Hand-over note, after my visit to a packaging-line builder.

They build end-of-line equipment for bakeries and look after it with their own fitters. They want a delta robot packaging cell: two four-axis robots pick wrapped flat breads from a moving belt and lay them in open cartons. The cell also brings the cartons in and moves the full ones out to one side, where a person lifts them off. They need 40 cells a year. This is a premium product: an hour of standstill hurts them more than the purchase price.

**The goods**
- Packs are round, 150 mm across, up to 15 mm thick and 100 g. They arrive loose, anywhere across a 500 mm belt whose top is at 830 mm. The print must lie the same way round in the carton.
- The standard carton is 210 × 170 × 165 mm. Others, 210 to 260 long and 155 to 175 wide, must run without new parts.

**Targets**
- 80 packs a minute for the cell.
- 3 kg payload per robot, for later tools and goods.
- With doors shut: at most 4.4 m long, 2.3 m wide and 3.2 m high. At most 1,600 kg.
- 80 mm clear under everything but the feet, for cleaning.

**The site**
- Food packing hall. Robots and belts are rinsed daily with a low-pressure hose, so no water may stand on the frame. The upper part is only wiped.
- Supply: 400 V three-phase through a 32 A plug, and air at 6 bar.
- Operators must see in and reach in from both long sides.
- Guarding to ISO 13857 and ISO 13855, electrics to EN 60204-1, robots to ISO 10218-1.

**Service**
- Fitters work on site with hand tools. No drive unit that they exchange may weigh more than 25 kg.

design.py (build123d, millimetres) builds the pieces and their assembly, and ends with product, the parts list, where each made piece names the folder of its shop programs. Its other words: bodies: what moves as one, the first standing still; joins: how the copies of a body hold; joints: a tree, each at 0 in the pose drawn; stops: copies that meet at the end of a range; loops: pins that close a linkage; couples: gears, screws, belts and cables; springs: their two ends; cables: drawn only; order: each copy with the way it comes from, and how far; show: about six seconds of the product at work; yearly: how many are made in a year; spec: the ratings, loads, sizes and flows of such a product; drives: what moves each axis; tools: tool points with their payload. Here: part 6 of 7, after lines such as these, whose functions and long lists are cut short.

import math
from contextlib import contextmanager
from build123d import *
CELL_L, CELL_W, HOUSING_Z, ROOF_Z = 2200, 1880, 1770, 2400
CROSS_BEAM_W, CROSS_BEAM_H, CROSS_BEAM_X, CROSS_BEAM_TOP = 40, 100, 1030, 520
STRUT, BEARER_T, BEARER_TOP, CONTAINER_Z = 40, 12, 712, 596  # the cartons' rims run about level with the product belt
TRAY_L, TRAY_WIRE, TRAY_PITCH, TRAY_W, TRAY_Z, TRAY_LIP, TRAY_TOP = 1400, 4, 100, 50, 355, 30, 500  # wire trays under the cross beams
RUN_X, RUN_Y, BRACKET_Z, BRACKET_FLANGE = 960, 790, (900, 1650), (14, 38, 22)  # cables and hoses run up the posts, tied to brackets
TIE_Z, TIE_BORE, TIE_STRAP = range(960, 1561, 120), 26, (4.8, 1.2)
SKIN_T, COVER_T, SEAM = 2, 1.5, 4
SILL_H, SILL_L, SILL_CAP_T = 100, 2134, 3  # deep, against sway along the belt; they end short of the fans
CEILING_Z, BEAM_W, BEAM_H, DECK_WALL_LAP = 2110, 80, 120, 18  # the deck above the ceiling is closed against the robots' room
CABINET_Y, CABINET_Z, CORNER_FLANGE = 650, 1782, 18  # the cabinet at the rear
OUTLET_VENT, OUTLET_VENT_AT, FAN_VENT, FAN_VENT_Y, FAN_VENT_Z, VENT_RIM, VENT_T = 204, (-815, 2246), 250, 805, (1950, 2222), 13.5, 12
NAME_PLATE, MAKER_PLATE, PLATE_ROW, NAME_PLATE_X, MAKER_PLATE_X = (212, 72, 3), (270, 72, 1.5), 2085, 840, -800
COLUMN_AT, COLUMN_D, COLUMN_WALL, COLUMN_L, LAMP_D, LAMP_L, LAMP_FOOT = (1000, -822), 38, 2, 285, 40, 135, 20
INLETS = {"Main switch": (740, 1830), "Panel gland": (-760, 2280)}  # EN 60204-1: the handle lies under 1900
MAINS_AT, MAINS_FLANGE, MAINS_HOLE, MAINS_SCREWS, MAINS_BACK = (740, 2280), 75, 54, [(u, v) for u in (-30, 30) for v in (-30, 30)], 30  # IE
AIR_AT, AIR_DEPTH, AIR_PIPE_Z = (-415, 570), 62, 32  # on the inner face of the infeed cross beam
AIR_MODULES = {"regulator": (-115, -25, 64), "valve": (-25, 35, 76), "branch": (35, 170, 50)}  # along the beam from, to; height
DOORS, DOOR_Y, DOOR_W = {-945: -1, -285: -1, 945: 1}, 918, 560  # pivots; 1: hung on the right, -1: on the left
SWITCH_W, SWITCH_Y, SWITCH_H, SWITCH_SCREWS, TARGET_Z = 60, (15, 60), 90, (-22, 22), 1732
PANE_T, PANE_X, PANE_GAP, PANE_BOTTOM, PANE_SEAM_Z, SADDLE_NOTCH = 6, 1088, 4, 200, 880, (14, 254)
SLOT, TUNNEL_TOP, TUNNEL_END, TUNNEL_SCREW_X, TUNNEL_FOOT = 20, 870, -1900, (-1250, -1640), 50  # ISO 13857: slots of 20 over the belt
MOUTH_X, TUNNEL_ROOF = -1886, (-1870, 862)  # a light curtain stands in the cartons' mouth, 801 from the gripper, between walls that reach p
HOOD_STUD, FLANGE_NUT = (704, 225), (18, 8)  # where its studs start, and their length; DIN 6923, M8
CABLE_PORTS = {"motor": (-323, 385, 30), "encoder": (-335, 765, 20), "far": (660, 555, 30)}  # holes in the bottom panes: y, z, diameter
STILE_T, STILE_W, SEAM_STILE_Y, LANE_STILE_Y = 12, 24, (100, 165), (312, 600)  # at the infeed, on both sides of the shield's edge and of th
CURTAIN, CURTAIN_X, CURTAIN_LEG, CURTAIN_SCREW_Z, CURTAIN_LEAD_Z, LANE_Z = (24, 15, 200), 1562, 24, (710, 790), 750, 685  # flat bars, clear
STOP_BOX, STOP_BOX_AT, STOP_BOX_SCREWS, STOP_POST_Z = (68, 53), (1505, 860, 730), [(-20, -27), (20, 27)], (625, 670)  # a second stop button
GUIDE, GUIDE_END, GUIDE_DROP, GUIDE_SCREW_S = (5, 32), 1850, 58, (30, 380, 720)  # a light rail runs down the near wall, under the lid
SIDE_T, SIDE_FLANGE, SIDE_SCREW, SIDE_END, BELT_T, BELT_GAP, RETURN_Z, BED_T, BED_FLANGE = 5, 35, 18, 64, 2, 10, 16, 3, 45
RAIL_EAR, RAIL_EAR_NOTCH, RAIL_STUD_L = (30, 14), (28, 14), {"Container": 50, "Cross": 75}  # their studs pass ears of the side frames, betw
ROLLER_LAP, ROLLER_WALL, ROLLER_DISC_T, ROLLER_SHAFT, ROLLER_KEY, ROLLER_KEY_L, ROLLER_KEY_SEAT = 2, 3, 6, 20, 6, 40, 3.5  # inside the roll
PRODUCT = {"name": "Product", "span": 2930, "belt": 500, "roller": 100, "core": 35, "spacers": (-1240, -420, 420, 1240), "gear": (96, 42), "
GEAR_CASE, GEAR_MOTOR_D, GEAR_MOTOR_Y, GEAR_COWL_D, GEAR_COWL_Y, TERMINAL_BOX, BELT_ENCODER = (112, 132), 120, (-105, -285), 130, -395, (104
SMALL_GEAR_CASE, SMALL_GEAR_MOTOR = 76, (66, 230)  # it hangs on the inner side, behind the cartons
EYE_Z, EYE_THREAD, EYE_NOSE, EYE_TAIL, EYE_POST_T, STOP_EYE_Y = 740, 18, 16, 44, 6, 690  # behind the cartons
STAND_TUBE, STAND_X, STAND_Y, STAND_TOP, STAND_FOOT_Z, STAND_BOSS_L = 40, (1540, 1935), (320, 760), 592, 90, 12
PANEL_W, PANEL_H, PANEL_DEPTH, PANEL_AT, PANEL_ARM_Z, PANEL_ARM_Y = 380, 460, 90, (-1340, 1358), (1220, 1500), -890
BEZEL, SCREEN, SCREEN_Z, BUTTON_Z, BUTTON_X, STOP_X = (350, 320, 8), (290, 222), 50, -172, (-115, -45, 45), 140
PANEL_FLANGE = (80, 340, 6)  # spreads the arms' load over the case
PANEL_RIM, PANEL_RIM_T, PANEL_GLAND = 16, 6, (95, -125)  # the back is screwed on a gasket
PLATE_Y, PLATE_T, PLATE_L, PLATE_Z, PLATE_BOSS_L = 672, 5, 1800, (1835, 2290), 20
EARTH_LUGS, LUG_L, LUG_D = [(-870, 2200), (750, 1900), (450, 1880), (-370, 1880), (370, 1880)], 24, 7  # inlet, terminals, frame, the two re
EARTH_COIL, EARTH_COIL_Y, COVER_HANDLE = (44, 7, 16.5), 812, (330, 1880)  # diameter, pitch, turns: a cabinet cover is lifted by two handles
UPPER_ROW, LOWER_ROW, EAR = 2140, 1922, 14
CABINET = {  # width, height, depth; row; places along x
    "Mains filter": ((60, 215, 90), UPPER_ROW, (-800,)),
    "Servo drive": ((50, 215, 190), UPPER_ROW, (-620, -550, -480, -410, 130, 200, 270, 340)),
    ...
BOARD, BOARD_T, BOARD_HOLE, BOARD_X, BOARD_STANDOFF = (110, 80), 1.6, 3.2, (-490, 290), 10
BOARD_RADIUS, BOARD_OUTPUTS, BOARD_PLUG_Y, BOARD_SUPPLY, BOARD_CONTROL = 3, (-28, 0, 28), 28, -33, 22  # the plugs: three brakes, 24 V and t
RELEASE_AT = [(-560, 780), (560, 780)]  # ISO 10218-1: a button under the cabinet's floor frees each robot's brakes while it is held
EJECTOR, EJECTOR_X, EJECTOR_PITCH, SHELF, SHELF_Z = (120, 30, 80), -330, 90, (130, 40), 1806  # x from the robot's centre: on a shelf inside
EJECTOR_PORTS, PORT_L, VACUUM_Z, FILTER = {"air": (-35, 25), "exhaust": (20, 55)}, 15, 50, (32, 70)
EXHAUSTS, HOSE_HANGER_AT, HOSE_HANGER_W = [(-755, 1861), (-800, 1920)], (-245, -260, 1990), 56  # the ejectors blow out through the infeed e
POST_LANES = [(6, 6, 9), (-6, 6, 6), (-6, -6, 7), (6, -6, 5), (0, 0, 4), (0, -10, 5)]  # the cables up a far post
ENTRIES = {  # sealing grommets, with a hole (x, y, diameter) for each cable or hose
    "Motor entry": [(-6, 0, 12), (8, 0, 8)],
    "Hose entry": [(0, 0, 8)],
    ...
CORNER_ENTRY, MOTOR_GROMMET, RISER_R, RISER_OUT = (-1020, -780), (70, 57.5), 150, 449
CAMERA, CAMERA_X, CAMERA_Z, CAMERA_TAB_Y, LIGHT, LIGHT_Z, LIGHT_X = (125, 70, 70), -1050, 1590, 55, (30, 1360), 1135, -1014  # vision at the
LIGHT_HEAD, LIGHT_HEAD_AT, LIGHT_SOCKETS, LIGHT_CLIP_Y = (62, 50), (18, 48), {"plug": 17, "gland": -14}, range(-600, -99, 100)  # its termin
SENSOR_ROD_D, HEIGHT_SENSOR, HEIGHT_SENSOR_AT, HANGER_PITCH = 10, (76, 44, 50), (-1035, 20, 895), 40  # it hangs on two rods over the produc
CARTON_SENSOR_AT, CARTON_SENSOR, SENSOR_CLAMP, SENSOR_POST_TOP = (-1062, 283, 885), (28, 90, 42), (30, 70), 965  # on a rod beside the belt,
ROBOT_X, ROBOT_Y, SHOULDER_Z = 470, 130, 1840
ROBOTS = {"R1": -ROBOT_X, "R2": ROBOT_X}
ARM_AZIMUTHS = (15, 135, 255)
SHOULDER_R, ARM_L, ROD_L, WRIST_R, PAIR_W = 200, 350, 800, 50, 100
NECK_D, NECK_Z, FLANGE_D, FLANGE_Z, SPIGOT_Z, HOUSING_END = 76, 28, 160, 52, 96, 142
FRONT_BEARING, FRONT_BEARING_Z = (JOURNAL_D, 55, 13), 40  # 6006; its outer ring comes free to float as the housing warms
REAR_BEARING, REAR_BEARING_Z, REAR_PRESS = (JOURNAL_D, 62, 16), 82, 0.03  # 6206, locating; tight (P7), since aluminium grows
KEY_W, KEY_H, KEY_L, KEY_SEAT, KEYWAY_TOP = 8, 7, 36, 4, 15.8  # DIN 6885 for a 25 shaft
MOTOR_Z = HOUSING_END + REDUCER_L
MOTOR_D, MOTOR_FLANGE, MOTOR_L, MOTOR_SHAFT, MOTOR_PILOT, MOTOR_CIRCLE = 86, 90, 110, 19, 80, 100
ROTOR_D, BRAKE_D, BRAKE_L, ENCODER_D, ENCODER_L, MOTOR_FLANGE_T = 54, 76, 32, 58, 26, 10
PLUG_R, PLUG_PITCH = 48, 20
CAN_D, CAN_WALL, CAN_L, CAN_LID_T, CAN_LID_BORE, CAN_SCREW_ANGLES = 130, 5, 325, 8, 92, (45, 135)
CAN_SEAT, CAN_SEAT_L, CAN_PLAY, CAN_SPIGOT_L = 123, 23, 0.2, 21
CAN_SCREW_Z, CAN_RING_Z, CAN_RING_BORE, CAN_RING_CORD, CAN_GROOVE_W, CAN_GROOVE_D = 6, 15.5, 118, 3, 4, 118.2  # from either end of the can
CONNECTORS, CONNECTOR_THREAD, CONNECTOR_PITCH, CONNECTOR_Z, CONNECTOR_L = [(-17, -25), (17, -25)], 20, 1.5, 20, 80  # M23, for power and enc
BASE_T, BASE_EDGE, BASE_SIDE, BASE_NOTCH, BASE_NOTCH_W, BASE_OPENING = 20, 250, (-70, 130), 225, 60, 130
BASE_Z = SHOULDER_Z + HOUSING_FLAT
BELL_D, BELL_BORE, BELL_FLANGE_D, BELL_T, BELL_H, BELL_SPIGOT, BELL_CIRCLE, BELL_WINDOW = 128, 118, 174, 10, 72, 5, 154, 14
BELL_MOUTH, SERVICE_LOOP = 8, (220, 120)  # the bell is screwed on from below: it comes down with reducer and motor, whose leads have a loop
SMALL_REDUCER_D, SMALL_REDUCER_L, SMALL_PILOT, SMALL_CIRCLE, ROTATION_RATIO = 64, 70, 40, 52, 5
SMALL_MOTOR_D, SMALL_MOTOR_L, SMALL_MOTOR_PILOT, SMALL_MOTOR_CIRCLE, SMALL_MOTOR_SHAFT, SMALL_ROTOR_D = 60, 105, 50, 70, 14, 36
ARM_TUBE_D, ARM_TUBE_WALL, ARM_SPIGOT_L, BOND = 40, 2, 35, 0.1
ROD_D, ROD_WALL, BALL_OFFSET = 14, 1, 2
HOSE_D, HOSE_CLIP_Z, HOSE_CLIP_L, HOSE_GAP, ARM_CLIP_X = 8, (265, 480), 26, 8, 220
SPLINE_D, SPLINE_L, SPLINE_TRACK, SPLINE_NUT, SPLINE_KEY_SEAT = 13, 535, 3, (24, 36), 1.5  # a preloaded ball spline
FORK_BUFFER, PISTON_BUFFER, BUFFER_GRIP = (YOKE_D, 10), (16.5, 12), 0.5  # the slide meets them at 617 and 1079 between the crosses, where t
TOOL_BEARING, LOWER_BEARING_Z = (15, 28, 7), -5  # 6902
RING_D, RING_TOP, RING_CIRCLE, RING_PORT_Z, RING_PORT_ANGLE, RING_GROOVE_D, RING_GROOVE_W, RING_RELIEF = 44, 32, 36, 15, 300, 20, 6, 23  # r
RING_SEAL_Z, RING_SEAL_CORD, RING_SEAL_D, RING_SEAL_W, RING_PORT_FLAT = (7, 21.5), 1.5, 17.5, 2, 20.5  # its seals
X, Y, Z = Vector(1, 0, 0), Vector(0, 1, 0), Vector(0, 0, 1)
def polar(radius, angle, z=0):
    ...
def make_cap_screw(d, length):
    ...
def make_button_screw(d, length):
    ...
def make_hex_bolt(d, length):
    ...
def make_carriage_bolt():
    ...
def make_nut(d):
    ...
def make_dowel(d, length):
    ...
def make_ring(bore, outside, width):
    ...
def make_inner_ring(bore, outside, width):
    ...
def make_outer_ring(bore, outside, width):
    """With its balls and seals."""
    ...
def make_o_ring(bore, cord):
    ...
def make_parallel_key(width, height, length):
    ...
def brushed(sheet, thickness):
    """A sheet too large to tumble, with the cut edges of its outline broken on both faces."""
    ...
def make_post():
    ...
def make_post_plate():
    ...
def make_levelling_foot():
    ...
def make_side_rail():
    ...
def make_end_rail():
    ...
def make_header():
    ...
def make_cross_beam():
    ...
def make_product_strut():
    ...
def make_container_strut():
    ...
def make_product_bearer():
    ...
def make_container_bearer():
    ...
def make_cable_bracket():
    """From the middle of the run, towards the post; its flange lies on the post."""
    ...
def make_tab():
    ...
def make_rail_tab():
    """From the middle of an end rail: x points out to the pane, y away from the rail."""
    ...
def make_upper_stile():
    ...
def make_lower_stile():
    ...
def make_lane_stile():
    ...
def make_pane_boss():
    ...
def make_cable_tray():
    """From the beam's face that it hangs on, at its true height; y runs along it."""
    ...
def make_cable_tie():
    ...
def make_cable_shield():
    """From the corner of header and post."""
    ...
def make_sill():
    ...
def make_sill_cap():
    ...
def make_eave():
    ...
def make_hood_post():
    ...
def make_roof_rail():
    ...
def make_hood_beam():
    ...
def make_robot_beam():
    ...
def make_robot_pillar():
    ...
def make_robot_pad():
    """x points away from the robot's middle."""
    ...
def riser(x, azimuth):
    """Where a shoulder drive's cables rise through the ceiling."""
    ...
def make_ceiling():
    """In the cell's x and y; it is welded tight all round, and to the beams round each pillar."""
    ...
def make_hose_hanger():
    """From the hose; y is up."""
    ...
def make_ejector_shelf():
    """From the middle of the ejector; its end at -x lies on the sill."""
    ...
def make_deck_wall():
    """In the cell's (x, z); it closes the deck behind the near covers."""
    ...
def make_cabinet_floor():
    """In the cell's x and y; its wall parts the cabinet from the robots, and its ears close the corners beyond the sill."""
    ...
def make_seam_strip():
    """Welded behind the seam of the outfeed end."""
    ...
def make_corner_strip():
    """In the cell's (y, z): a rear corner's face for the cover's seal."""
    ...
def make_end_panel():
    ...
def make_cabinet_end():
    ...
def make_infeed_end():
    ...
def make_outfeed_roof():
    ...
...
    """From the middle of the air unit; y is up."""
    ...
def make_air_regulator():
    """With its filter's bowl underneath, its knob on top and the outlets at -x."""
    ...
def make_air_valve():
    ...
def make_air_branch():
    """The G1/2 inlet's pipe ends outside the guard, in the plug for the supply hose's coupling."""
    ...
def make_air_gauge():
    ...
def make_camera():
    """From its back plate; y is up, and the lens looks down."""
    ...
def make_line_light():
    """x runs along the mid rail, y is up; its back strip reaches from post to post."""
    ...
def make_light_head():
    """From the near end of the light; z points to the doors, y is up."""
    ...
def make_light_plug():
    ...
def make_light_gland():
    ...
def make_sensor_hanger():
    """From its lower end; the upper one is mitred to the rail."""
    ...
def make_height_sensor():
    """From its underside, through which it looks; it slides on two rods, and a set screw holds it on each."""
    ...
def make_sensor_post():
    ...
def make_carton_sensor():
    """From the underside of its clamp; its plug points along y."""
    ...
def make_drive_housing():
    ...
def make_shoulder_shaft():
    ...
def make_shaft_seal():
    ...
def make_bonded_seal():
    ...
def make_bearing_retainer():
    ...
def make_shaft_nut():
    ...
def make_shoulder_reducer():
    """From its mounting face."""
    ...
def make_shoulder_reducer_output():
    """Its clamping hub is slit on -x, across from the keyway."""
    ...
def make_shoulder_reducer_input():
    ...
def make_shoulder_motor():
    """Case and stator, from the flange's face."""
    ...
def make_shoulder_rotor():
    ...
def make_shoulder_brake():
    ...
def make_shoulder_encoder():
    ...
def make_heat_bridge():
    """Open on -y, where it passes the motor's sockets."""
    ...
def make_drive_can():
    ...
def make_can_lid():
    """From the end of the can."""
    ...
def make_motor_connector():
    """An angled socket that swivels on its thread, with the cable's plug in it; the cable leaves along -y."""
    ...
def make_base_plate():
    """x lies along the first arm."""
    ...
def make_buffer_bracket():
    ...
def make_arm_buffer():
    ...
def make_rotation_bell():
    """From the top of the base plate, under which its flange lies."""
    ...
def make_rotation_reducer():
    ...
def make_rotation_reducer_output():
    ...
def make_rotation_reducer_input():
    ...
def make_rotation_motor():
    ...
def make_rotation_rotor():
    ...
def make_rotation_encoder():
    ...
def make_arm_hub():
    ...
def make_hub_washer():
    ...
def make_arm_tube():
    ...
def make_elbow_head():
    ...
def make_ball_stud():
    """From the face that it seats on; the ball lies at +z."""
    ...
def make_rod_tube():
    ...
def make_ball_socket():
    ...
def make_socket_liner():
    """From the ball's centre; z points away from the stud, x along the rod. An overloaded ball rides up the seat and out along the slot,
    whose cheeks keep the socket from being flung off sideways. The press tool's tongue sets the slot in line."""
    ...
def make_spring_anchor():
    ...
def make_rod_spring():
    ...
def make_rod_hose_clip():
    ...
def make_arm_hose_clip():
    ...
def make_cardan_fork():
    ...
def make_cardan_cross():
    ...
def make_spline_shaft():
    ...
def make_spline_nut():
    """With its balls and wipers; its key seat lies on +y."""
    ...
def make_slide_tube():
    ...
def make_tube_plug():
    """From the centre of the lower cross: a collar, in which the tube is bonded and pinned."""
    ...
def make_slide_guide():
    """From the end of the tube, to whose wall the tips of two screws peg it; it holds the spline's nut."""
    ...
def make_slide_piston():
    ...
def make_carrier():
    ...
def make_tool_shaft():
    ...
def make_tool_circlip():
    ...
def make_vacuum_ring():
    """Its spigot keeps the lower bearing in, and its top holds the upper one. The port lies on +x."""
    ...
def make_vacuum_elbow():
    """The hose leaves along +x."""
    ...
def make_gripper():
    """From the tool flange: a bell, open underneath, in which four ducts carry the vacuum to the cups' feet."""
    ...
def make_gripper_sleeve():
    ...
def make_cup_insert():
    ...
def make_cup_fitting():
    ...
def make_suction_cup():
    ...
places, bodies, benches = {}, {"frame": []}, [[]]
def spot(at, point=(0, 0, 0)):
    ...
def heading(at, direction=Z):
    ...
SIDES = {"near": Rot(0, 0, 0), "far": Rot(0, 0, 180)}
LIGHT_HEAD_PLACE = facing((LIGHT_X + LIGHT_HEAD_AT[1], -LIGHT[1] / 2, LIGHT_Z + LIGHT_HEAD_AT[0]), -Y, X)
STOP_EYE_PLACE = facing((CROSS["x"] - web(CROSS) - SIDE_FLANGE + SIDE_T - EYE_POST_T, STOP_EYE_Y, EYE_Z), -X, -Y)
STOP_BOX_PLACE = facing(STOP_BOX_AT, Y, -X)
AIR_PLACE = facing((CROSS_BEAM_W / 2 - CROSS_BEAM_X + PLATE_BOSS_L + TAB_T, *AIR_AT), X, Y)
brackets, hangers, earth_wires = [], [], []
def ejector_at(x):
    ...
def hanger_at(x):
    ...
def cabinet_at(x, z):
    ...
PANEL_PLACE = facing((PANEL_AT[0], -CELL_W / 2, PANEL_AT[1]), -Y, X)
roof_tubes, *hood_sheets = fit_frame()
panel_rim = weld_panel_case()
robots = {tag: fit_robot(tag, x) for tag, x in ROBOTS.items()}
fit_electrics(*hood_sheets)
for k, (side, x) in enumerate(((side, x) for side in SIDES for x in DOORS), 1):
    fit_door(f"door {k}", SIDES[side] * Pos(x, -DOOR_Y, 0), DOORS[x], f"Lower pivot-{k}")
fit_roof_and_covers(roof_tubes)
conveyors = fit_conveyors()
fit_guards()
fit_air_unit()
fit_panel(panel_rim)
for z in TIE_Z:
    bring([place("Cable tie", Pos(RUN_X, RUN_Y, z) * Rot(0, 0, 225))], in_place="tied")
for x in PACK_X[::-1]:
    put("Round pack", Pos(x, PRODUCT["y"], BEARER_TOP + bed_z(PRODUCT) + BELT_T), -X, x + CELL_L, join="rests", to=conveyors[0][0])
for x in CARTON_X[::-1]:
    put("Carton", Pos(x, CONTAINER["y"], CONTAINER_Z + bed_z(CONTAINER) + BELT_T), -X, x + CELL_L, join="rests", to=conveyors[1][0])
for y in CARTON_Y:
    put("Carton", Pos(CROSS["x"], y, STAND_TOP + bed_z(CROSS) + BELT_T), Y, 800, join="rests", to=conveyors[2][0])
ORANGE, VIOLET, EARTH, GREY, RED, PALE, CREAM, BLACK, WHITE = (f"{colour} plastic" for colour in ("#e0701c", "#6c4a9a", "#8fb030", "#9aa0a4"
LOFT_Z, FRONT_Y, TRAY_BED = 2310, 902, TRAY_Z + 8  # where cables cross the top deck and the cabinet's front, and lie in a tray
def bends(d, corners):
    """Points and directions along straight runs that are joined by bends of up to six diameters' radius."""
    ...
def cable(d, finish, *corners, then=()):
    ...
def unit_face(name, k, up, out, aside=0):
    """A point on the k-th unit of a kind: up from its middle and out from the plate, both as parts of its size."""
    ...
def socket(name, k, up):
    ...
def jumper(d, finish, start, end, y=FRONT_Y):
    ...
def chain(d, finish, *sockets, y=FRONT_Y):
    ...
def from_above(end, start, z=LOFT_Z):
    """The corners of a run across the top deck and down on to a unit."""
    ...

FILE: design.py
def wire_robot(k, tag, x):
    shoulders, angles, hose_rod, carrier_at = robots[tag]
    leads = ((12, ORANGE, -1, 0.35, LOFT_Z), (8, GREY, 1, 0.7, LOFT_Z + 14))
    for (d, finish, s, out, z), (u, v) in zip(leads, CONNECTORS):
        for n, (at, azimuth) in enumerate(zip(shoulders, ARM_AZIMUTHS)):
            plug, lid = Vector(s * PLUG_PITCH / 2, -PLUG_R, MOTOR_Z + MOTOR_L + 24), SPIGOT_Z + CAN_L
            cable(6, finish, *[spot(at, point) for point in (plug, plug + 6 * Z, (0.8 * u, v - 11, lid - CAN_SPIGOT_L - 5), (0.8 * u, v - 11, lid - 14), (u, v, lid))])
            start, hole = spot(at, (u, v - CONNECTOR_L, lid + CAN_LID_T + CONNECTOR_Z)), riser(x, azimuth) + polar(s * (12 - d / 2), azimuth) + Z * (CEILING_Z - 40)
            cable(d, finish, start, start + 30 * Z, hole, *from_above(unit_face("Servo drive", 4 * k + n, 1, out), hole, z))
        plug = Vector(x, ROBOT_Y, BASE_Z + BASE_T + BELL_H + SMALL_REDUCER_L + SMALL_MOTOR_L + ENCODER_L + 30) + polar(s * PLUG_PITCH / 2, ARM_AZIMUTHS[0])
        back = plug + s * SERVICE_LOOP[1] * X
        service_loop = [(point.X, point.Y - SERVICE_LOOP[0], z) for point in (plug, back)]
        cable(d, finish, plug, (plug.X, plug.Y, z), *service_loop, *from_above(unit_face("Servo drive", 4 * k + 3, 1, out), back, z))
    board = lambda u, v: spot(cabinet_at(BOARD_X[k], LOWER_ROW), (u, v, BOARD_STANDOFF + BOARD_T))
    for n, u in enumerate(BOARD_OUTPUTS[::-1]):  # the brakes' pairs, which go on in the motor cables
        start, end = board(u, BOARD_PLUG_Y), unit_face("Servo drive", 4 * k + n, -1, 0.6)
        cable(4, BLACK, start, (start.X, end.Y, start.Z), (end.X, end.Y, end.Z - 40), end)
    jumper(5, BLACK, socket("Power supply", 0, -1 / 3), socket("Brake relay", k, 0.5), FRONT_Y - 50)
    jumper(5, BLACK, socket("Brake relay", k, -0.5), board(BOARD_SUPPLY, -BOARD_PLUG_Y), FRONT_Y - 60)
    jumper(4, GREY, socket("Safety controller", 0, -0.2), socket("Brake relay", k, 0), FRONT_Y - 70)
    jumper(5, GREY, socket("Industrial PC", 0, -5 / 7 + 2 / 7 * k), board(BOARD_CONTROL, -BOARD_PLUG_Y))
    button = Vector(*RELEASE_AT[k], CABINET_Z + 45)
    for lane, end in enumerate((socket("Contactor", 1, -1 / 3), board(BOARD_SUPPLY, -BOARD_PLUG_Y), board(BOARD_CONTROL, -BOARD_PLUG_Y)), -1):  # the brake release
        start, z, y = button + 5 * lane * X, button.Z + 20, FRONT_Y - 72 + 5 * lane
        cable(4, BLACK, start, (start.X, start.Y, z), (start.X, y, z), (end.X, y, end.Z), end)
    group = range(4 * k, 4 * k + 4)
    chain(8, BLACK, socket("Robot breaker", k, 1 / 3), *[socket("Servo drive", n, 2 / 3) for n in (group if k else group[::-1])])
    chain(6, RED, *[socket("Servo drive", n, 1 / 3) for n in group])  # the DC link
    jumper(6, RED, socket("Servo drive", group[2], -1 / 3), socket("Braking resistor", k, 0))
    arm_at, arm, rod = shoulders[2] * Rot(0, 0, angles[2]), f"{tag}.3 arm", f"{tag}.3 rod a"
    port, hanger = spot(ejector_at(x), (EJECTOR[0] / 2 + FILTER[1], 0, VACUUM_Z)), hanger_at(x).position
    beside, elbow = -ARM_TUBE_D / 2 - HOSE_GAP, carrier_at * Rot(0, 0, RING_PORT_ANGLE)
    # The hose comes in along the shoulder's axis, so that the arm's swing only twists it
    on_axis = [["frame", spot(shoulders[2], (0, -70, -165)), -Z], ["frame", spot(shoulders[2], (0, 0, -100)), heading(shoulders[2])], [arm, spot(arm_at, (65, 0, beside - 8)), heading(arm_at, X)]]
    on_arm = [[arm, spot(arm_at, (ARM_CLIP_X + s * HOSE_CLIP_L / 2, 0, beside)), heading(arm_at, X)] for s in (-1, 1)]
    round_elbow = [[arm, spot(arm_at, (ARM_L + 20, 10, -PAIR_W / 2 - 40)), heading(arm_at, X + Y).normalized()]]
    on_rod = [[rod, spot(hose_rod, (ROD_D / 2 + HOSE_GAP, 0, z + s * HOSE_CLIP_L / 2)), -heading(hose_rod)] for z in HOSE_CLIP_Z[::-1] for s in (1, -1)]
    on_rod.append([rod, spot(hose_rod, (0, -35, HOSE_CLIP_Z[0] - 85)), heading(hose_rod, -X - Y * 0.4 - Z).normalized()])
    loop = [[f"{tag} carrier", spot(elbow, point), heading(elbow, way).normalized()] for point, way in (((95, -45, 150), (0.1, 1, -0.1)), ((RING_PORT_FLAT + 13, 0, RING_PORT_Z + 22), -Z))]
    cable(HOSE_D, WHITE, port, port + 180 * Y, hanger - 80 * Y, hanger + 20 * Y, then=[*on_axis, *on_arm, *round_elbow, *on_rod, *loop])


def wire_ejector(k, x):
    """Air, exhaust and signals; those of the second ejector lie along the top of the near sill."""
    at, s, sill_top = ejector_at(x), 2 * k - 1, HOUSING_Z + SILL_H
    air, exhaust = (spot(at, (u, EJECTOR[1] / 2 + PORT_L, z)) for u, z in EJECTOR_PORTS.values())
    on_sill = lambda d, y: [(ROBOTS["R2"] + EJECTOR_X - 220, y, sill_top + d / 2 + 0.5), (ROBOTS["R1"] + EJECTOR_X, y, sill_top + d / 2 + 0.5)] if k else []
    above = lambda point: [point - 60 * X, (point.X - 120, point.Y, sill_top + 20)] if k else []
    cable(12, BLACK, exhaust, *above(exhaust), *on_sill(12, -857), Vector(-RUN_X + 60, *EXHAUSTS[k]), Vector(45 - CELL_L / 2, *EXHAUSTS[k]))
    outlet, run = spot(AIR_PLACE, (AIR_MODULES["regulator"][0] - 12, 0, AIR_PIPE_Z + 4.5 * s)), Vector(-RUN_X + 4.5 * s, -RUN_Y)
    down = [run + Z * (sill_top + 20 if k else air.Z), run + Z * outlet.Z, outlet]
    cable(8, PALE, air, *above(air), *on_sill(8, -868), *([] if k else [air - 50 * X]), *down)
    plug, hole = spot(at, (0, 0, EJECTOR[2] + 18)), Vector(CORNER_ENTRY) + Vector(ENTRIES["Corner entry"][1 + k][:2])
    cable(5, BLACK, plug, plug + 50 * Z, *on_sill(5, -875), hole + Z * (CEILING_Z - 100), *from_above(unit_face("Industrial PC", 0, 1, 0.3, 25 * s), hole))


def foot(end, lane, z):
    """A point on one of the lanes up a far post."""
    return Vector(end * RUN_X, RUN_Y, z) + Vector(POST_LANES[lane][:2])


def up_the_post(end, lane, finish, corners, target):
    """A cable along corners to its lane of a far post, through the cabinet's floor and on to a unit's underside."""
    z = min(PLATE_Z[0] + 5 * lane + 5, target.Z - 35)
    tied = [foot(end, lane, tie) for tie in TIE_Z if end > 0 and corners[-1].Z < tie]
    cable(POST_LANES[lane][2], finish, *corners, *tied, foot(end, lane, z), (target.X, target.Y, z), target)


def wire_conveyors():
    (_, product), (_, container), (_, cross) = conveyors
    width, inside = PRODUCT["gear"][0], CROSS_BEAM_X - CROSS_BEAM_W - 10
    gland, plug = (-TERMINAL_BOX[0] / 2 - 20, GEAR_MOTOR_Y[0] - 60, width + 28), (-BELT_ENCODER[0] / 2, 0, width + 30)
    lead_out = lambda at, point, far: (spot(at, point), spot(at, Vector(point) - far * X))
    inverter, computer = lambda k, out: unit_face("Conveyor drive", k, -1, out), lambda out, aside: unit_face("Industrial PC", 0, -1, out, aside)
    port = lambda end, name, u, v, far=inside: [Vector(end * x, CABLE_PORTS[name][0] + u, CABLE_PORTS[name][1] + v) for x in (PANE_X + 90, far)]
    tray = lambda lane, x, y: [(x, y, TRAY_BED), (x, TRAY_L / 2, TRAY_BED), foot(1, lane, TRAY_BED + 50)]
    hanging, spare = [(1300, -430, 380), (1390, -400, 380), (1380, -350, 540)], [(930, -323, 220), (930, -180, 220), (950, -120, 420), (CROSS_BEAM_X - 10, -40, 400)]
    up_the_post(1, 0, ORANGE, [*lead_out(product, gland, 95), *hanging, *port(1, "motor", 0, 9, 930), *spare, *tray(0, CROSS_BEAM_X - 10, 80)], inverter(1, 0.7))
    up_the_post(1, 1, ORANGE, [*lead_out(product, plug, 50), *port(1, "encoder", 0, 0), (inside, -300, 400), (CROSS_BEAM_X + 5, -230, 400), *tray(1, CROSS_BEAM_X + 5, -130)], inverter(1, 0.4))
    tail, way = lead_out(cross, (-SMALL_GEAR_MOTOR[0] / 2, SMALL_GEAR_MOTOR[1] / 2, SMALL_GEAR_MOTOR[0] / 2 + 1), 90), port(1, "far", 5, 0)
    up_the_post(1, 2, ORANGE, [*tail, (STAND_X[0] - 140, way[0].Y, way[0].Z), *way, foot(1, 2, way[0].Z + 30)], inverter(2, 0.7))
    tail, way = [spot(STOP_EYE_PLACE, (0, 0, EYE_TAIL + s)) for s in (0, 22)], port(1, "far", -5, 0)
    up_the_post(1, 4, BLACK, [*tail, (tail[1].X, way[0].Y, way[0].Z + 10), *way, foot(1, 4, way[0].Z + 50)], computer(0.78, 25))
    sender, receiver = (Vector(CURTAIN_X - CURTAIN[0] / 2, y + s * CURTAIN[1] / 2, LANE_Z + CURTAIN[2] - 15) for y, s in zip(WALL_Y, (1, -1)))
    cable(4, BLACK, sender, sender - 25 * X, receiver - 25 * X, receiver)
    lead, way = Vector(CURTAIN_X, WALL_Y[1], CURTAIN_LEAD_Z), port(1, "far", 0, 8)
    into, out_of = (spot(STOP_BOX_PLACE, (s * STOP_BOX[0] / 4, -STOP_BOX[0] / 2 - 15, STOP_BOX[1] / 2)) for s in (-1, 1))
    low = Vector(out_of.X - 40, into.Y, STOP_POST_Z[0] - 40)
    cable(5, BLACK, lead, lead + 50 * Y, (into.X - 20, lead.Y + 50, EYE_Z - 40), (low.X, lead.Y + 70, low.Z + 20), low + Vector(0, -50, 20), into - Vector(40, 0, 55), into - 25 * Z, into)
    up_the_post(1, 5, BLACK, [out_of, out_of - 25 * Z, low, (low.X - 60, way[0].Y, way[0].Z), *way, foot(1, 5, way[0].Z + 40)], unit_face("Safety controller", 0, -1, 0.8))
    for lane, point, out in ((0, gland, 0.7), (1, plug, 0.4)):
        way = port(-1, "far", 10 * lane - 5, 0, inside - 20)
        up_the_post(-1, lane, ORANGE, [*lead_out(container, point, 120), *way, foot(-1, lane, way[0].Z + 60)], inverter(0, out))
    sender, receiver = (Vector(MOUTH_X + CURTAIN[0] / 2, y + s * CURTAIN[1] / 2, LANE_Z + CURTAIN[2] - 5) for y, s in zip(WALL_Y, (1, -1)))
    cable(4, BLACK, sender, sender + 25 * X, receiver + 25 * X, receiver)  # over the tunnel's roof
    lead, way = Vector(MOUTH_X, WALL_Y[1], LANE_Z + CURTAIN[2] - 10), port(-1, "far", 0, 9, inside - 20)
    up_the_post(-1, 5, BLACK, [lead, lead + 50 * Y, (TUNNEL_SCREW_X[1] - 40, lead.Y + 50, LANE_Z + 55), *way, foot(-1, 5, way[0].Z + 100)], unit_face("Safety controller", 0, -1, 0.65, -25))
    plug = Vector(CARTON_SENSOR_AT) + Vector(2 + CARTON_SENSOR[0] / 2, SENSOR_CLAMP[0] / 2 + CARTON_SENSOR[1] + 30, CARTON_SENSOR[2] / 2)
    up_the_post(-1, 4, BLACK, [plug, plug + 60 * Y, (plug.X, RUN_Y - 120, BRACKET_Z[0] + 50), foot(-1, 4, BRACKET_Z[0] + 50)], computer(0.78, -25))
    camera = Vector(CAMERA_X + 60, CAMERA[1] / 2, CAMERA_Z)
    up_the_post(-1, 2, BLACK, [camera, (camera.X, 700, CAMERA_Z), foot(-1, 2, CAMERA_Z)], computer(0.9, -25))
    plug, gland = (spot(LIGHT_HEAD_PLACE, (0, up, LIGHT_HEAD[1] + 20)) for up in LIGHT_SOCKETS.values())
    sensor, clips = Vector(HEIGHT_SENSOR_AT) + Vector(20, 0, HEIGHT_SENSOR[2]), [Vector(LIGHT_X + LIGHT[0] + 4, y, LIGHT_Z) for y in LIGHT_CLIP_Y]
    over = [(plug.X + 55, clips[0].Y - 70, LIGHT_Z), (plug.X + 55, plug.Y - 35, plug.Z), plug - 35 * Y, plug]
    cable(5, CREAM, sensor, sensor + 90 * Z, (clips[0].X + 12, sensor.Y, LIGHT_Z), clips[-1] + 30 * Y, clips[0] - 25 * Y, *over)
    run, hole, low = Vector(-RUN_X, -RUN_Y - 8), Vector(CORNER_ENTRY) + Vector(ENTRIES["Corner entry"][3][:2]), BRACKET_Z[0] + 90
    drip_loop = [gland, gland - 25 * Y, (gland.X + 70, gland.Y - 25, low + 60), (gland.X + 45, run.Y, low - 40), run + Z * (low + 40)]
    cable(6, CREAM, *drip_loop, run + Z * (BRACKET_Z[1] + 50), hole + Z * (HOUSING_Z + 10), hole + Z * (CEILING_Z - 100), *from_above(unit_face("Industrial PC", 0, 1, 0.3), hole))


def wire_cabinet():
    row = lambda name, ks, up: [socket(name, k, up) for k in ks]
    inlet, switch = Vector(MAINS_BACK - CELL_L / 2, *MAINS_AT), Vector(-CELL_L / 2, *INLETS["Main switch"])
    cable(14, BLACK, inlet - 8 * Z, inlet + Vector(58, 0, -8), switch + Vector(MAINS_BACK + 58, 0, 170), switch + Vector(30, 0, 80), switch + Vector(30, 0, 10))
    breaker, contactors = socket("Circuit breaker", 0, 0), CABINET["Contactor"][2]
    cable(10, BLACK, switch + 45 * X, switch + 100 * X, (switch.X + 100, switch.Y, breaker.Z), (switch.X + 190, FRONT_Y - 70, breaker.Z), (breaker.X, FRONT_Y - 70, breaker.Z), breaker)
    filtered, branches = socket("Mains filter", 0, 1 / 3), row("Branch breaker", range(4), -1 / 3)
    for start, end in ((breaker, socket("Mains filter", 0, -1 / 3)), (filtered, socket("Contactor", 0, 1 / 3)), (filtered, branches[3]), (socket("Contactor", 1, 1 / 3), branches[0])):
        jumper(8, BLACK, start, end)
    chain(7, BLACK, *row("Contactor", (0, 1), -1 / 3))
    chain(6, BLACK, branches[0], *row("Robot breaker", (0, 1), -1 / 3), *branches[1:3], y=FRONT_Y - 100)  # a comb of 63 A
    for k, end in enumerate((*row("Conveyor drive", range(3), 0.5), socket("Power supply", 0, 1 / 3))):
        jumper(7, BLACK, socket("Branch breaker", k, 1 / 3), end, FRONT_Y - 4)
    for d, finish, low, high, source, y in ((6, VIOLET, 0, 0, socket("Industrial PC", 0, 1 / 7), FRONT_Y - 8), (5, GREY, -0.5, -2 / 3, socket("Safety controller", 0, 0.2), FRONT_Y - 12)):
        chain(d, finish, socket("Conveyor drive", 0, low), *row("Servo drive", range(4), high), source, *row("Servo drive", range(4, 8), high), *row("Conveyor drive", (1, 2), low), y=y)
    for end in (socket("Industrial PC", 0, -1 / 7), socket("Safety controller", 0, -0.6), socket("Terminal strip", 0, 1 / 3), socket("Contactor", 0, -1 / 3)):
        jumper(5, BLACK, socket("Power supply", 0, -1 / 3), end)
    for k in range(len(contactors)):
        jumper(4, GREY, socket("Safety controller", 0, 0.6), unit_face("Contactor", k, 0, 1), FRONT_Y - 40)
    barrel = lambda at, beyond=0: spot(at, (0, LUG_L + beyond, LUG_D / 2))
    lugs = [cabinet_at(*lug) for lug in EARTH_LUGS]
    for start, lug, way in zip((inlet + 12 * Z, unit_face("Terminal strip", 0, 1, 0.3, 90)), lugs, (X, Z)):
        cable(5, EARTH, start, start + 35 * way, (barrel(lug).X, barrel(lug).Y, (start + 35 * way).Z), barrel(lug))
    for lug, (body, point) in zip(lugs[2:], earth_wires):
        over, end = barrel(lug, 45), barrel(point, 40)
        if body == "frame":
            cable(5, EARTH, barrel(lug), over, (over.X, end.Y, over.Z), end, barrel(point))
        else:  # a coiled lead lies on the cabinet's floor, and pulls out to 2.5 m
            d, pitch, turns = EARTH_COIL
            middle, along = Vector(over.X, EARTH_COIL_Y, CABINET_Z + SKIN_T + d / 2 + 3), -math.copysign(pitch, over.X) * X
            coil = [["frame", middle + along * n / 4 - Y.rotate(Axis.X, 90 * n) * d / 2, (along / (math.pi * d) - Z.rotate(Axis.X, 90 * n)).normalized()] for n in range(round(4 * turns) + 1)]
            first, last = coil[0][1], coil[-1][1]
            out = bends(5, [last + d / 2 * Z, (last.X, last.Y, over.Z), (end.X, end.Y, over.Z), end])
            cable(5, EARTH, barrel(lug), over, (first.X, first.Y, over.Z), first + d / 2 * Z, then=[*coil, *out, [body, barrel(point), -Z]])
    terminal = lambda aside: unit_face("Terminal strip", 0, 1, 0.7, aside)
    for z, aside in zip(FAN_VENT_Z, (80, 60)):
        rim, end = Vector(CELL_L / 2 - 95, FAN_VENT_Y, z + 89), terminal(aside)
        cable(5, BLACK, rim, (880 - aside / 4, rim.Y, rim.Z), (880 - aside / 4, rim.Y - 40, LOWER_ROW + 75), (end.X, end.Y, LOWER_ROW + 75), end)
    lamp = Vector(*COLUMN_AT, ROOF_Z + COLUMN_L - 25)
    cable(6, BLACK, lamp, *from_above(unit_face("Industrial PC", 0, 1, 0.7, 25), lamp))


def wire_doors_and_panel():
    safety = lambda aside: unit_face("Safety controller", 0, 1, 0.5, aside)
    loft_x, z = CABINET["Braking resistor"][2][0] + 60, HOUSING_Z - 25
    descent = lambda end, out: ((loft_x, end.Y + out, LOFT_Z), (loft_x, end.Y + out, end.Z + 35), (end.X, end.Y, end.Z + 35), end)
    for side, turn in SIDES.items():  # the switches of a side lie in series
        backs = [spot(turn, (x - hand * DOOR_W / 2, SWITCH_Y[1] - DOOR_Y, z)) for x, hand in DOORS.items()]
        inward = heading(turn, 30 * Y)
        for start, end in zip(backs, backs[1:]):
            cable(5, BLACK, start, start + inward, end + inward, end)
        if side == "near":
            hole = Vector(CORNER_ENTRY) + Vector(ENTRIES["Corner entry"][0][:2])
            cable(5, BLACK, backs[0], (backs[0].X, hole.Y, z), hole + Z * z, hole + Z * LOFT_Z, *descent(safety(-20), 0))
        else:
            up_the_post(1, 3, BLACK, [backs[0], (backs[0].X, RUN_Y - 60, z), foot(1, 3, z)], unit_face("Safety controller", 0, -1, 0.5))
    inlet, under_screen = Vector(-CELL_L / 2, *INLETS["Panel gland"]), SCREEN_Z - SCREEN[1] / 2 - 5
    for s, finish, start, rest in ((-1, GREY, (STOP_X - 7, BUTTON_Z + 7), descent(safety(20), 20)), (1, VIOLET, (PANEL_GLAND[0], under_screen), from_above(unit_face("Industrial PC", 0, 1, 0.5), inlet + 260 * X))):
        lane = Z * 3.5 * s
        inside, outside = (spot(PANEL_PLACE, (*PANEL_GLAND, depth)) + lane for depth in (-25, -PANEL_DEPTH - 80))
        cable(6, finish, spot(PANEL_PLACE, (*start, -25)), inside, outside, (outside.X, inlet.Y, inlet.Z + lane.Z), inlet + lane + 120 * X, *rest)
    backs = [*[(x, BUTTON_Z, -45) for x in (STOP_X, *BUTTON_X[::-1])], (BUTTON_X[0], SCREEN_Z - 60, -50)]
    for ends in zip(backs, backs[1:]):
        cable(4, GREY, *[spot(PANEL_PLACE, point) for point in (ends[0], (*ends[0][:2], -70), (*ends[1][:2], -70), ends[1])])


for k, (tag, x) in enumerate(ROBOTS.items()):
    wire_robot(k, tag, x)
    wire_ejector(k, x)
wire_doors_and_panel()
wire_conveyors()
wire_cabinet()


def copies(name, piece):
    return [at * piece for at in places[name]]


if __name__ == "__main__":
    assembly = Compound(children=[
        *copies("Post", make_post()),  # Post
        *copies("End rail", make_end_rail()),  # End rail
        *copies("Header", make_header()),  # Header
        *copies("Cross beam", make_cross_beam()),  # Cross beam
        *copies("Post plate", make_post_plate()),  # Post plate
        *copies("Product strut", make_product_strut()),  # Product strut
        *copies("Product bearer", brushed(make_product_bearer(), BEARER_T)),  # Product bearer
        *copies("Container strut", make_container_strut()),  # Container strut
        *copies("Container bearer", brushed(make_container_bearer(), BEARER_T)),  # Container bearer
        *copies("Cable bracket", make_cable_bracket()),  # Cable bracket
        *copies("Tab", make_tab()),  # Tab
        *copies("Rail tab", make_rail_tab()),  # Rail tab
        *copies("Upper stile", brushed(make_upper_stile(), STILE_T)),  # Upper stile
        *copies("Lower stile", make_lower_stile()),  # Lower stile
        *copies("Lane stile", brushed(make_lane_stile(), STILE_T)),  # Lane stile
        *copies("Pane boss", make_pane_boss()),  # Pane boss
        *copies("Cable tray", make_cable_tray()),  # Cable tray
        *copies("Eye post", make_eye_post()),  # Eye post
        *copies("Side rail", make_side_rail()),  # Side rail
        *copies("Cable shield", make_cable_shield()),  # Cable shield
        *copies("Eave", make_eave()),  # Eave
        *copies("Roof rail", make_roof_rail()),  # Roof rail
        *copies("Hood post", make_hood_post()),  # Hood post
        *copies("Hood beam", make_hood_beam()),  # Hood beam
        *copies("Robot beam", make_robot_beam()),  # Robot beam
        *copies("Robot pillar", make_robot_pillar()),  # Robot pillar
        *copies("Robot pad", make_robot_pad()),  # Robot pad
        *copies("Ceiling", make_ceiling()),  # Ceiling
        *copies("Hose hanger", make_hose_hanger()),  # Hose hanger
        *copies("Ejector shelf", make_ejector_shelf()),  # Ejector shelf
        *copies("Deck wall", make_deck_wall()),  # Deck wall
        *copies("Sill", make_sill()),  # Sill
        *copies("Sill cap", make_sill_cap()),  # Sill cap
        *copies("Cabinet floor", make_cabinet_floor()),  # Cabinet floor
        *copies("Plate boss", make_plate_boss()),  # Plate boss
        *copies("Cover hanger", make_cover_hanger()),  # Cover hanger
        *copies("Seam strip", make_seam_strip()),  # Seam strip
        *copies("End panel", brushed(make_end_panel(), SKIN_T)),  # End panel

        *copies("Cabinet end", brushed(make_cabinet_end(), SKIN_T)),  # Cabinet end
        *copies("Infeed end", brushed(make_infeed_end(), SKIN_T)),  # Infeed end
        *copies("Corner strip", brushed(make_corner_strip(), SKIN_T)),  # Corner strip
        *copies("Lower pivot", make_lower_pivot()),  # Lower pivot
        *copies("Upper pivot", make_upper_pivot()),  # Upper pivot
        *copies("Levelling foot", make_levelling_foot()),  # Levelling foot
        *copies("Panel arm", make_panel_arm()),  # Panel arm
        *copies("Panel flange", brushed(make_panel_flange(), PANEL_FLANGE[2])),  # Panel flange
        *copies("Panel case", brushed(make_panel_case(), SKIN_T)),  # Panel case
        *copies("Panel rim", make_panel_rim()),  # Panel rim
        *copies("Base plate", make_base_plate()),  # Base plate
        *copies("Buffer bracket", make_buffer_bracket()),  # Buffer bracket
        *copies("Arm buffer", make_arm_buffer()),  # Arm buffer
        *copies("Drive housing", make_drive_housing()),  # Drive housing
        *copies("Shoulder shaft", make_shoulder_shaft()),  # Shoulder shaft
        *copies("Bearing 6006 inner ring", make_inner_ring(*FRONT_BEARING)),  # Bearing 6006 inner ring
        *copies("Bearing 6006 outer ring", make_outer_ring(*FRONT_BEARING)),  # Bearing 6006 outer ring
        *copies("Bearing 6206 inner ring", make_inner_ring(*REAR_BEARING)),  # Bearing 6206 inner ring
        *copies("Bearing 6206 outer ring", make_outer_ring(*REAR_BEARING)),  # Bearing 6206 outer ring
        *copies("Shaft nut", make_shaft_nut()),  # Shaft nut
        *copies("Bearing retainer", make_bearing_retainer()),  # Bearing retainer
        *copies("Shaft seal", make_shaft_seal()),  # Shaft seal
        *copies("Shoulder reducer", make_shoulder_reducer()),  # Shoulder reducer
        *copies("Shoulder reducer output", make_shoulder_reducer_output()),  # Shoulder reducer output
        *copies("Shoulder reducer input", make_shoulder_reducer_input()),  # Shoulder reducer input
        *copies("Bonded seal", make_bonded_seal()),  # Bonded seal
        *copies("Shoulder motor", make_shoulder_motor()),  # Shoulder motor
        *copies("Shoulder rotor", make_shoulder_rotor()),  # Shoulder rotor
        *copies("Shoulder brake", make_shoulder_brake()),  # Shoulder brake
        *copies("Shoulder encoder", make_shoulder_encoder()),  # Shoulder encoder
        *copies("Heat bridge", make_heat_bridge()),  # Heat bridge
        *copies("Can seal", make_o_ring(CAN_RING_BORE, CAN_RING_CORD)),  # Can seal
        *copies("Drive can", make_drive_can()),  # Drive can
        *copies("Can lid", make_can_lid()),  # Can lid
        *copies("Motor connector", make_motor_connector()),  # Motor connector
        *copies("Rotation bell", make_rotation_bell()),  # Rotation bell
        *copies("Rotation reducer", make_rotation_reducer()),  # Rotation reducer
        *copies("Rotation reducer output", make_rotation_reducer_output()),  # Rotation reducer output
        *copies("Rotation reducer input", make_rotation_reducer_input()),  # Rotation reducer input
        *copies("Rotation motor", make_rotation_motor()),  # Rotation motor
        *copies("Rotation rotor", make_rotation_rotor()),  # Rotation rotor
        *copies("Rotation encoder", make_rotation_encoder()),  # Rotation encoder
        *copies("Arm hub", make_arm_hub()),  # Arm hub
        *copies("Arm tube", make_arm_tube()),  # Arm tube
        *copies("Elbow head", make_elbow_head()),  # Elbow head
        *copies("Ball stud", make_ball_stud()),  # Ball stud
        *copies("Hub washer", make_hub_washer()),  # Hub washer
        *copies("Hub screw with thread lock", make_cap_screw(10, 25)),  # Hub screw with thread lock
        *copies("Arm hose clip", make_arm_hose_clip()),  # Arm hose clip
        *copies("Spline shaft", make_spline_shaft()),  # Spline shaft
        *copies("Spline nut", make_spline_nut()),  # Spline nut
        *copies("Fork buffer", make_ring(SPLINE_D - BUFFER_GRIP, *FORK_BUFFER)),  # Fork buffer
        *copies("Slide guide", make_slide_guide()),  # Slide guide
        *copies("Piston buffer", make_ring(SPLINE_D - BUFFER_GRIP, *PISTON_BUFFER)),  # Piston buffer
        *copies("Slide piston", make_slide_piston()),  # Slide piston
        *copies("Slide tube", make_slide_tube()),  # Slide tube
        *copies("Tube plug", make_tube_plug()),  # Tube plug
        *copies("Cardan fork", make_cardan_fork()),  # Cardan fork
        *copies("Cardan cross", make_cardan_cross()),  # Cardan cross
        *copies("Carrier", make_carrier()),  # Carrier
        *copies("Bearing 6902 inner ring", make_inner_ring(*TOOL_BEARING)),  # Bearing 6902 inner ring
        *copies("Bearing 6902 outer ring", make_outer_ring(*TOOL_BEARING)),  # Bearing 6902 outer ring
        *copies("Tool shaft", make_tool_shaft()),  # Tool shaft
        *copies("Vacuum ring", make_vacuum_ring()),  # Vacuum ring
        *copies("Ring seal", make_o_ring(15, RING_SEAL_CORD)),  # Ring seal
        *copies("Vacuum elbow", make_vacuum_elbow()),  # Vacuum elbow
        *copies("Tool circlip", make_tool_circlip()),  # Tool circlip
        *copies("Rod tube", make_rod_tube()),  # Rod tube
        *copies("Ball socket", make_ball_socket()),  # Ball socket
        *copies("Socket liner", make_socket_liner()),  # Socket liner
        *copies("Spring anchor", make_spring_anchor()),  # Spring anchor
        *copies("Rod spring", make_rod_spring()),  # Rod spring
        *copies("Rod hose clip", make_rod_hose_clip()),  # Rod hose clip
        *copies("Gripper seal", make_o_ring(15, 2)),  # Gripper seal
        *copies("Gripper", make_gripper()),  # Gripper
        *copies("Gripper sleeve", make_gripper_sleeve()),  # Gripper sleeve
        *copies("Cup insert", make_cup_insert()),  # Cup insert
        *copies("Cup fitting", make_cup_fitting()),  # Cup fitting
        *copies("Suction cup", make_suction_cup()),  # Suction cup
        *copies("Grommet", make_grommet()),  # Grommet
        *copies("Motor entry", make_entry("Motor entry")),  # Motor entry
        *copies("Hose entry", make_entry("Hose entry")),  # Hose entry
        *copies("Corner entry", make_entry("Corner entry")),  # Corner entry
        *copies("Motor grommet", make_motor_grommet()),  # Motor grommet
        *copies("Post entry", make_entry("Post entry")),  # Post entry
        *copies("Outfeed entry", make_entry("Outfeed entry")),  # Outfeed entry
        *copies("Release button", make_release_button()),  # Release button
        *copies("Earth boss", make_earth_boss()),  # Earth boss
        *copies("Earth lug", make_earth_lug()),  # Earth lug
        *copies("Mounting plate", make_mounting_plate()),  # Mounting plate
        *copies("Mains filter", make_mains_filter()),  # Mains filter
        *copies("Servo drive", make_servo_drive()),  # Servo drive
        *copies("Braking resistor", make_braking_resistor()),  # Braking resistor
        *copies("Industrial PC", make_industrial_pc()),  # Industrial PC
        *copies("Conveyor drive", make_conveyor_drive()),  # Conveyor drive
        *copies("Circuit breaker", make_circuit_breaker()),  # Circuit breaker
        *copies("Contactor", make_contactor()),  # Contactor
        *copies("Robot breaker", make_robot_breaker()),  # Robot breaker
        *copies("Branch breaker", make_branch_breaker()),  # Branch breaker
        *copies("Power supply", make_power_supply()),  # Power supply
        *copies("Brake relay", make_brake_relay()),  # Brake relay
        *copies("Safety controller", make_safety_controller()),  # Safety controller
        *copies("Terminal strip", make_terminal_strip()),  # Terminal strip
        *copies("Board standoff", make_board_standoff()),  # Board standoff
        *copies("Brake board", make_brake_board()),  # Brake board
        *copies("Vacuum ejector", make_vacuum_ejector()),  # Vacuum ejector
        *copies("Vacuum filter", make_vacuum_filter()),  # Vacuum filter
        *copies("Exhaust silencer", make_exhaust_silencer()),  # Exhaust silencer
        *copies("Outlet filter", make_outlet_filter()),  # Outlet filter
        *copies("Filter fan", make_filter_fan()),  # Filter fan
        *copies("Main switch", make_main_switch()),  # Main switch
        *copies("Panel nut", make_panel_nut()),  # Panel nut
        *copies("Cable gland", make_cable_gland()),  # Cable gland
        *copies("Mains inlet", make_mains_inlet()),  # Mains inlet
        *copies("Air plate", make_air_plate()),  # Air plate
        *copies("Air regulator", make_air_regulator()),  # Air regulator
        *copies("Air valve", make_air_valve()),  # Air valve
        *copies("Air branch", make_air_branch()),  # Air branch
        *copies("Air gauge", make_air_gauge()),  # Air gauge
        *copies("Camera", make_camera()),  # Camera
        *copies("Line light", make_line_light()),  # Line light
        *copies("Light head", make_light_head()),  # Light head
        *copies("Light plug", make_light_plug()),  # Light plug
        *copies("Light gland", make_light_gland()),  # Light gland
        *copies("Sensor hanger", make_sensor_hanger()),  # Sensor hanger
        *copies("Height sensor", make_height_sensor()),  # Height sensor
        *copies("Sensor post", make_sensor_post()),  # Sensor post
        *copies("Carton sensor", make_carton_sensor()),  # Carton sensor
        *copies("Door switch", make_door_switch()),  # Door switch
        *copies("Left door bar", make_left_door_bar()),  # Left door bar
        *copies("Left door bow", make_left_door_bow()),  # Left door bow
        *copies("Door boss", make_door_boss()),  # Door boss
        *copies("Door stop", make_door_stop()),  # Door stop
        *copies("Door bush", make_door_bush()),  # Door bush
        *copies("Door pane", make_door_pane()),  # Door pane
        *copies("Target lug", make_target_lug()),  # Target lug
        *copies("Switch target", make_switch_target()),  # Switch target
        *copies("Door handle", make_door_handle()),  # Door handle
        *copies("Pivot pin", make_pivot_pin()),  # Pivot pin
        *copies("Right door bar", make_right_door_bar()),  # Right door bar
        *copies("Right door bow", make_right_door_bow()),  # Right door bow
        *copies("Roof seal", make_roof_seal()),  # Roof seal
        *copies("Cover", brushed(make_cover(), COVER_T)),  # Cover
        *copies("Cover eye", make_cover_eye()),  # Cover eye
        *copies("Latch body", make_latch_body()),  # Latch body
        *copies("Latch plug", make_latch_plug()),  # Latch plug
        *copies("Latch cam", make_latch_cam()),  # Latch cam
        *copies("Maker plate", brushed(make_maker_plate(), MAKER_PLATE[2])),  # Maker plate
        *copies("Latch keeper", make_latch_keeper()),  # Latch keeper
        *copies("Name plate", make_name_plate()),  # Name plate
        *copies("Cover handle", make_cover_handle()),  # Cover handle
        *copies("Sill seal", make_sill_seal()),  # Sill seal
        *copies("Seam seal", make_seam_seal()),  # Seam seal
        *copies("Infeed roof", brushed(make_infeed_roof(), SKIN_T)),  # Infeed roof
        *copies("Outfeed roof", brushed(make_outfeed_roof(), SKIN_T)),  # Outfeed roof
        *copies("Column flange", make_column_flange()),  # Column flange
        *copies("Column stem", make_column_stem()),  # Column stem
        *copies("Small grommet", make_small_grommet()),  # Small grommet
        *copies("Roof handle", make_roof_handle()),  # Roof handle
        *copies("Signal lamp foot", make_signal_lamp_foot()),  # Signal lamp foot
        *copies("Signal lamp", make_signal_lamp()),  # Signal lamp
        *copies("Infeed bottom pane", make_infeed_bottom_pane()),  # Infeed bottom pane
        *copies("Outfeed bottom pane", make_outfeed_bottom_pane()),  # Outfeed bottom pane
        *copies("Saddle", make_saddle()),  # Saddle
        *copies("Product brace", make_product_brace()),  # Product brace
        *copies("Brace tie", make_brace_tie()),  # Brace tie
        *copies("Wide stub", make_wide_stub()),  # Wide stub
        *copies("Upright arm", make_upright_arm()),  # Upright arm
        *copies("Infeed upright", make_infeed_upright()),  # Infeed upright
        *copies("Twin clamp plate", make_twin_clamp_plate()),  # Twin clamp plate
        *copies("Product brace bearer", brushed(make_product_brace_bearer(), BEARER_T)),  # Product brace bearer
        *copies("Brace stub", make_brace_stub()),  # Brace stub
        *copies("Clamp plate", make_clamp_plate()),  # Clamp plate
        *copies("Container brace", make_container_brace()),  # Container brace
        *copies("Container brace bearer", brushed(make_container_brace_bearer(), BEARER_T)),  # Container brace bearer
        *copies("Stand rail", make_stand_rail()),  # Stand rail
        *copies("Stand leg", make_stand_leg()),  # Stand leg
        *copies("Stand foot plate", make_stand_foot_plate()),  # Stand foot plate
        *copies("Stand post", make_stand_post()),  # Stand post
        *copies("Stand top", make_stand_top()),  # Stand top
        *copies("Stand boss", make_stand_boss()),  # Stand boss
        *copies("Stand tie", make_stand_tie()),  # Stand tie
        *copies("Cross far side", brushed(make_cross_far_side(), SIDE_T)),  # Cross far side
        *copies("Jack lug", make_jack_lug()),  # Jack lug
        *copies("Transfer ledge", make_transfer_ledge()),  # Transfer ledge
        *copies("Stop post", make_stop_post()),  # Stop post
        *copies("Transfer plate", make_transfer_plate()),  # Transfer plate
        *copies("Flange bearing", make_flange_bearing()),  # Flange bearing
        *copies("Flange bearing ring", make_flange_bearing_ring()),  # Flange bearing ring
        *copies("Bearing cover", make_bearing_cover()),  # Bearing cover
        *copies("Carriage bolt", make_carriage_bolt()),  # Carriage bolt
        *copies("Cross bed", make_cross_bed()),  # Cross bed
        *copies("Cross spacer", make_cross_spacer()),  # Cross spacer
        *copies("Cross drive shaft", make_cross_drive_shaft()),  # Cross drive shaft
        *copies("Small roller disc", make_small_roller_disc()),  # Small roller disc
        *copies("Cross roller", make_cross_roller()),  # Cross roller
        *copies("Cross idler shaft", make_cross_idler_shaft()),  # Cross idler shaft
        *copies("Cross belt", make_cross_belt()),  # Cross belt
        *copies("Cross drive side", brushed(make_cross_drive_side(), SIDE_T)),  # Cross drive side
        *copies("Cross rail", make_cross_rail()),  # Cross rail
        *copies("Cross rail stud", make_rail_stud(RAIL_STUD_L["Cross"])),  # Cross rail stud
        *copies("Weld nut", make_weld_nut()),  # Weld nut
        *copies("Short standoff", make_short_standoff()),  # Short standoff
        *copies("Small torque arm", make_small_torque_arm()),  # Small torque arm
        *copies("Small gearmotor", make_small_gearmotor()),  # Small gearmotor
        *copies("Small gearmotor hub", make_small_gearmotor_hub()),  # Small gearmotor hub
        *copies("Container far side", brushed(make_container_far_side(), SIDE_T)),  # Container far side
        *copies("Container rail", make_container_rail()),  # Container rail
        *copies("Container rail stud", make_rail_stud(RAIL_STUD_L["Container"])),  # Container rail stud
        *copies("Container bed", make_container_bed()),  # Container bed
        *copies("Container spacer", make_container_spacer()),  # Container spacer
        *copies("Container drive shaft", make_container_drive_shaft()),  # Container drive shaft
        *copies("Container roller", make_container_roller()),  # Container roller
        *copies("Container idler shaft", make_container_idler_shaft()),  # Container idler shaft
        *copies("Container belt", make_container_belt()),  # Container belt
        *copies("Container drive side", brushed(make_container_drive_side(), SIDE_T)),  # Container drive side
        *copies("Large torque arm", make_large_torque_arm()),  # Large torque arm
        *copies("Gearmotor", make_gearmotor()),  # Gearmotor
        *copies("Gearmotor hub", make_gearmotor_hub()),  # Gearmotor hub
        *copies("Belt encoder", make_belt_encoder()),  # Belt encoder
        *copies("Photo eye", make_photo_eye()),  # Photo eye
        *copies("Photo eye nut", make_photo_eye_nut()),  # Photo eye nut
        *copies("Product far side", brushed(make_product_far_side(), SIDE_T)),  # Product far side
        *copies("Long belt guide", make_long_belt_guide()),  # Long belt guide
        *copies("Product bed", make_product_bed()),  # Product bed
        *copies("Product spacer", make_product_spacer()),  # Product spacer
        *copies("Product drive shaft", make_product_drive_shaft()),  # Product drive shaft
        *copies("Large roller disc", make_large_roller_disc()),  # Large roller disc
        *copies("Product roller", make_product_roller()),  # Product roller
        *copies("Product idler shaft", make_product_idler_shaft()),  # Product idler shaft
        *copies("Product belt", make_product_belt()),  # Product belt
        *copies("Product drive side", brushed(make_product_drive_side(), SIDE_T)),  # Product drive side
        *copies("Lower end pane", make_lower_end_pane()),  # Lower end pane
        *copies("Upper end pane", make_upper_end_pane()),  # Upper end pane
        *copies("Light shield", brushed(make_light_shield(), SKIN_T)),  # Light shield
        *copies("Infeed pane", make_infeed_pane()),  # Infeed pane
        *copies("Seam link", make_seam_link()),  # Seam link
        *copies("Pane block", make_pane_block()),  # Pane block
        *copies("Near wall", make_near_wall()),  # Near wall
        *copies("Far wall", make_far_wall()),  # Far wall
        *copies("Outlet rail", brushed(make_outlet_rail(), GUIDE[0])),  # Outlet rail
        *copies("Light curtain", make_light_curtain()),  # Light curtain
        *copies("Stop box", make_stop_box()),  # Stop box
        *copies("Stop box head", make_stop_box_head()),  # Stop box head
        *copies("Infeed tunnel", make_infeed_tunnel()),  # Infeed tunnel
        *copies("Infeed hood", make_infeed_hood()),  # Infeed hood
        *copies("Hood stud", make_dowel(8, HOOD_STUD[1])),  # Hood stud
        *copies("Flange nut", make_flange_nut()),  # Flange nut
        *copies("Side guard", make_side_guard()),  # Side guard
        *copies("Hood standoff", make_hood_standoff()),  # Hood standoff
        *copies("Belt hood", make_belt_hood()),  # Belt hood
        *copies("Outlet standoff", make_outlet_standoff()),  # Outlet standoff
        *copies("Outlet guard", make_outlet_guard()),  # Outlet guard
        *copies("Guard block", make_guard_block()),  # Guard block
        *copies("Outlet lid", make_outlet_lid()),  # Outlet lid
        *copies("Touch panel", make_touch_panel()),  # Touch panel
        *copies("Touch screen", make_touch_screen()),  # Touch screen
        *copies("Key switch", make_key_switch()),  # Key switch
        *copies("Push button", make_push_button()),  # Push button
        *copies("Stop button", make_stop_button()),  # Stop button
        *copies("Stop collar", make_stop_collar()),  # Stop collar
        *copies("Panel gasket", make_panel_gasket()),  # Panel gasket
        *copies("Panel back", brushed(make_panel_back(), SKIN_T)),  # Panel back
        *copies("Cable tie", make_cable_tie()),  # Cable tie
        *copies("Round pack", make_round_pack()),  # Round pack
        *copies("Carton", make_carton()),  # Carton
        *copies("Button screw M3x6", make_button_screw(3, 6)),  # Button screw M3x6
        *copies("Button screw M3x8", make_button_screw(3, 8)),  # Button screw M3x8
        *copies("Button screw M5x8", make_button_screw(5, 8)),  # Button screw M5x8
        *copies("Button screw M5x10", make_button_screw(5, 10)),  # Button screw M5x10
        *copies("Cap screw M4x12", make_cap_screw(4, 12)),  # Cap screw M4x12
        *copies("Cap screw M5x8", make_cap_screw(5, 8)),  # Cap screw M5x8
        *copies("Cap screw M5x10", make_cap_screw(5, 10)),  # Cap screw M5x10
        *copies("Cap screw M5x12", make_cap_screw(5, 12)),  # Cap screw M5x12
        *copies("Cap screw M5x16", make_cap_screw(5, 16)),  # Cap screw M5x16
        *copies("Cap screw M3x35", make_cap_screw(3, 35)),  # Cap screw M3x35
        *copies("Cap screw M5x20", make_cap_screw(5, 20)),  # Cap screw M5x20
        *copies("Cap screw M6x10", make_cap_screw(6, 10)),  # Cap screw M6x10
        *copies("Cap screw M6x16", make_cap_screw(6, 16)),  # Cap screw M6x16
        *copies("Cap screw M6x20", make_cap_screw(6, 20)),  # Cap screw M6x20
        *copies("Cap screw M6x50", make_cap_screw(6, 50)),  # Cap screw M6x50
        *copies("Cap screw M6x90", make_cap_screw(6, 90)),  # Cap screw M6x90
        *copies("Cap screw M8x20", make_cap_screw(8, 20)),  # Cap screw M8x20
        *copies("Cap screw M8x25", make_cap_screw(8, 25)),  # Cap screw M8x25
        *copies("Cap screw M8x35", make_cap_screw(8, 35)),  # Cap screw M8x35
        *copies("Cap screw M8x40", make_cap_screw(8, 40)),  # Cap screw M8x40
        *copies("Cap screw M8x70", make_cap_screw(8, 70)),  # Cap screw M8x70
        *copies("Cap screw M10x30", make_cap_screw(10, 30)),  # Cap screw M10x30
        *copies("Cap screw M10x35", make_cap_screw(10, 35)),  # Cap screw M10x35
        *copies("Cap screw M12x35", make_cap_screw(12, 35)),  # Cap screw M12x35
        *copies("Dowel 4x24", make_dowel(4, 24)),  # Dowel 4x24
        *copies("Dowel 5x14", make_dowel(5, 14)),  # Dowel 5x14
        *copies("Dowel 6x20", make_dowel(6, 20)),  # Dowel 6x20
        *copies("Dowel 8x24", make_dowel(8, 24)),  # Dowel 8x24
        *copies("Hex bolt M6x60", make_hex_bolt(6, 60)),  # Hex bolt M6x60
        *copies("Hex bolt M8x16", make_hex_bolt(8, 16)),  # Hex bolt M8x16
        *copies("Hex bolt M10x100", make_hex_bolt(10, 100)),  # Hex bolt M10x100
        *copies("Key 6x6x40", make_parallel_key(ROLLER_KEY, ROLLER_KEY, ROLLER_KEY_L)),  # Key 6x6x40
        *copies("Key 8x7x36", make_parallel_key(KEY_W, KEY_H, KEY_L)),  # Key 8x7x36
        *copies("Nut M6", make_nut(6)),  # Nut M6
        *copies("Nut M8", make_nut(8)),  # Nut M8
        *copies("Nut M10", make_nut(10)),  # Nut M10
        *copies("Nut M20", make_nut(20)),  # Nut M20
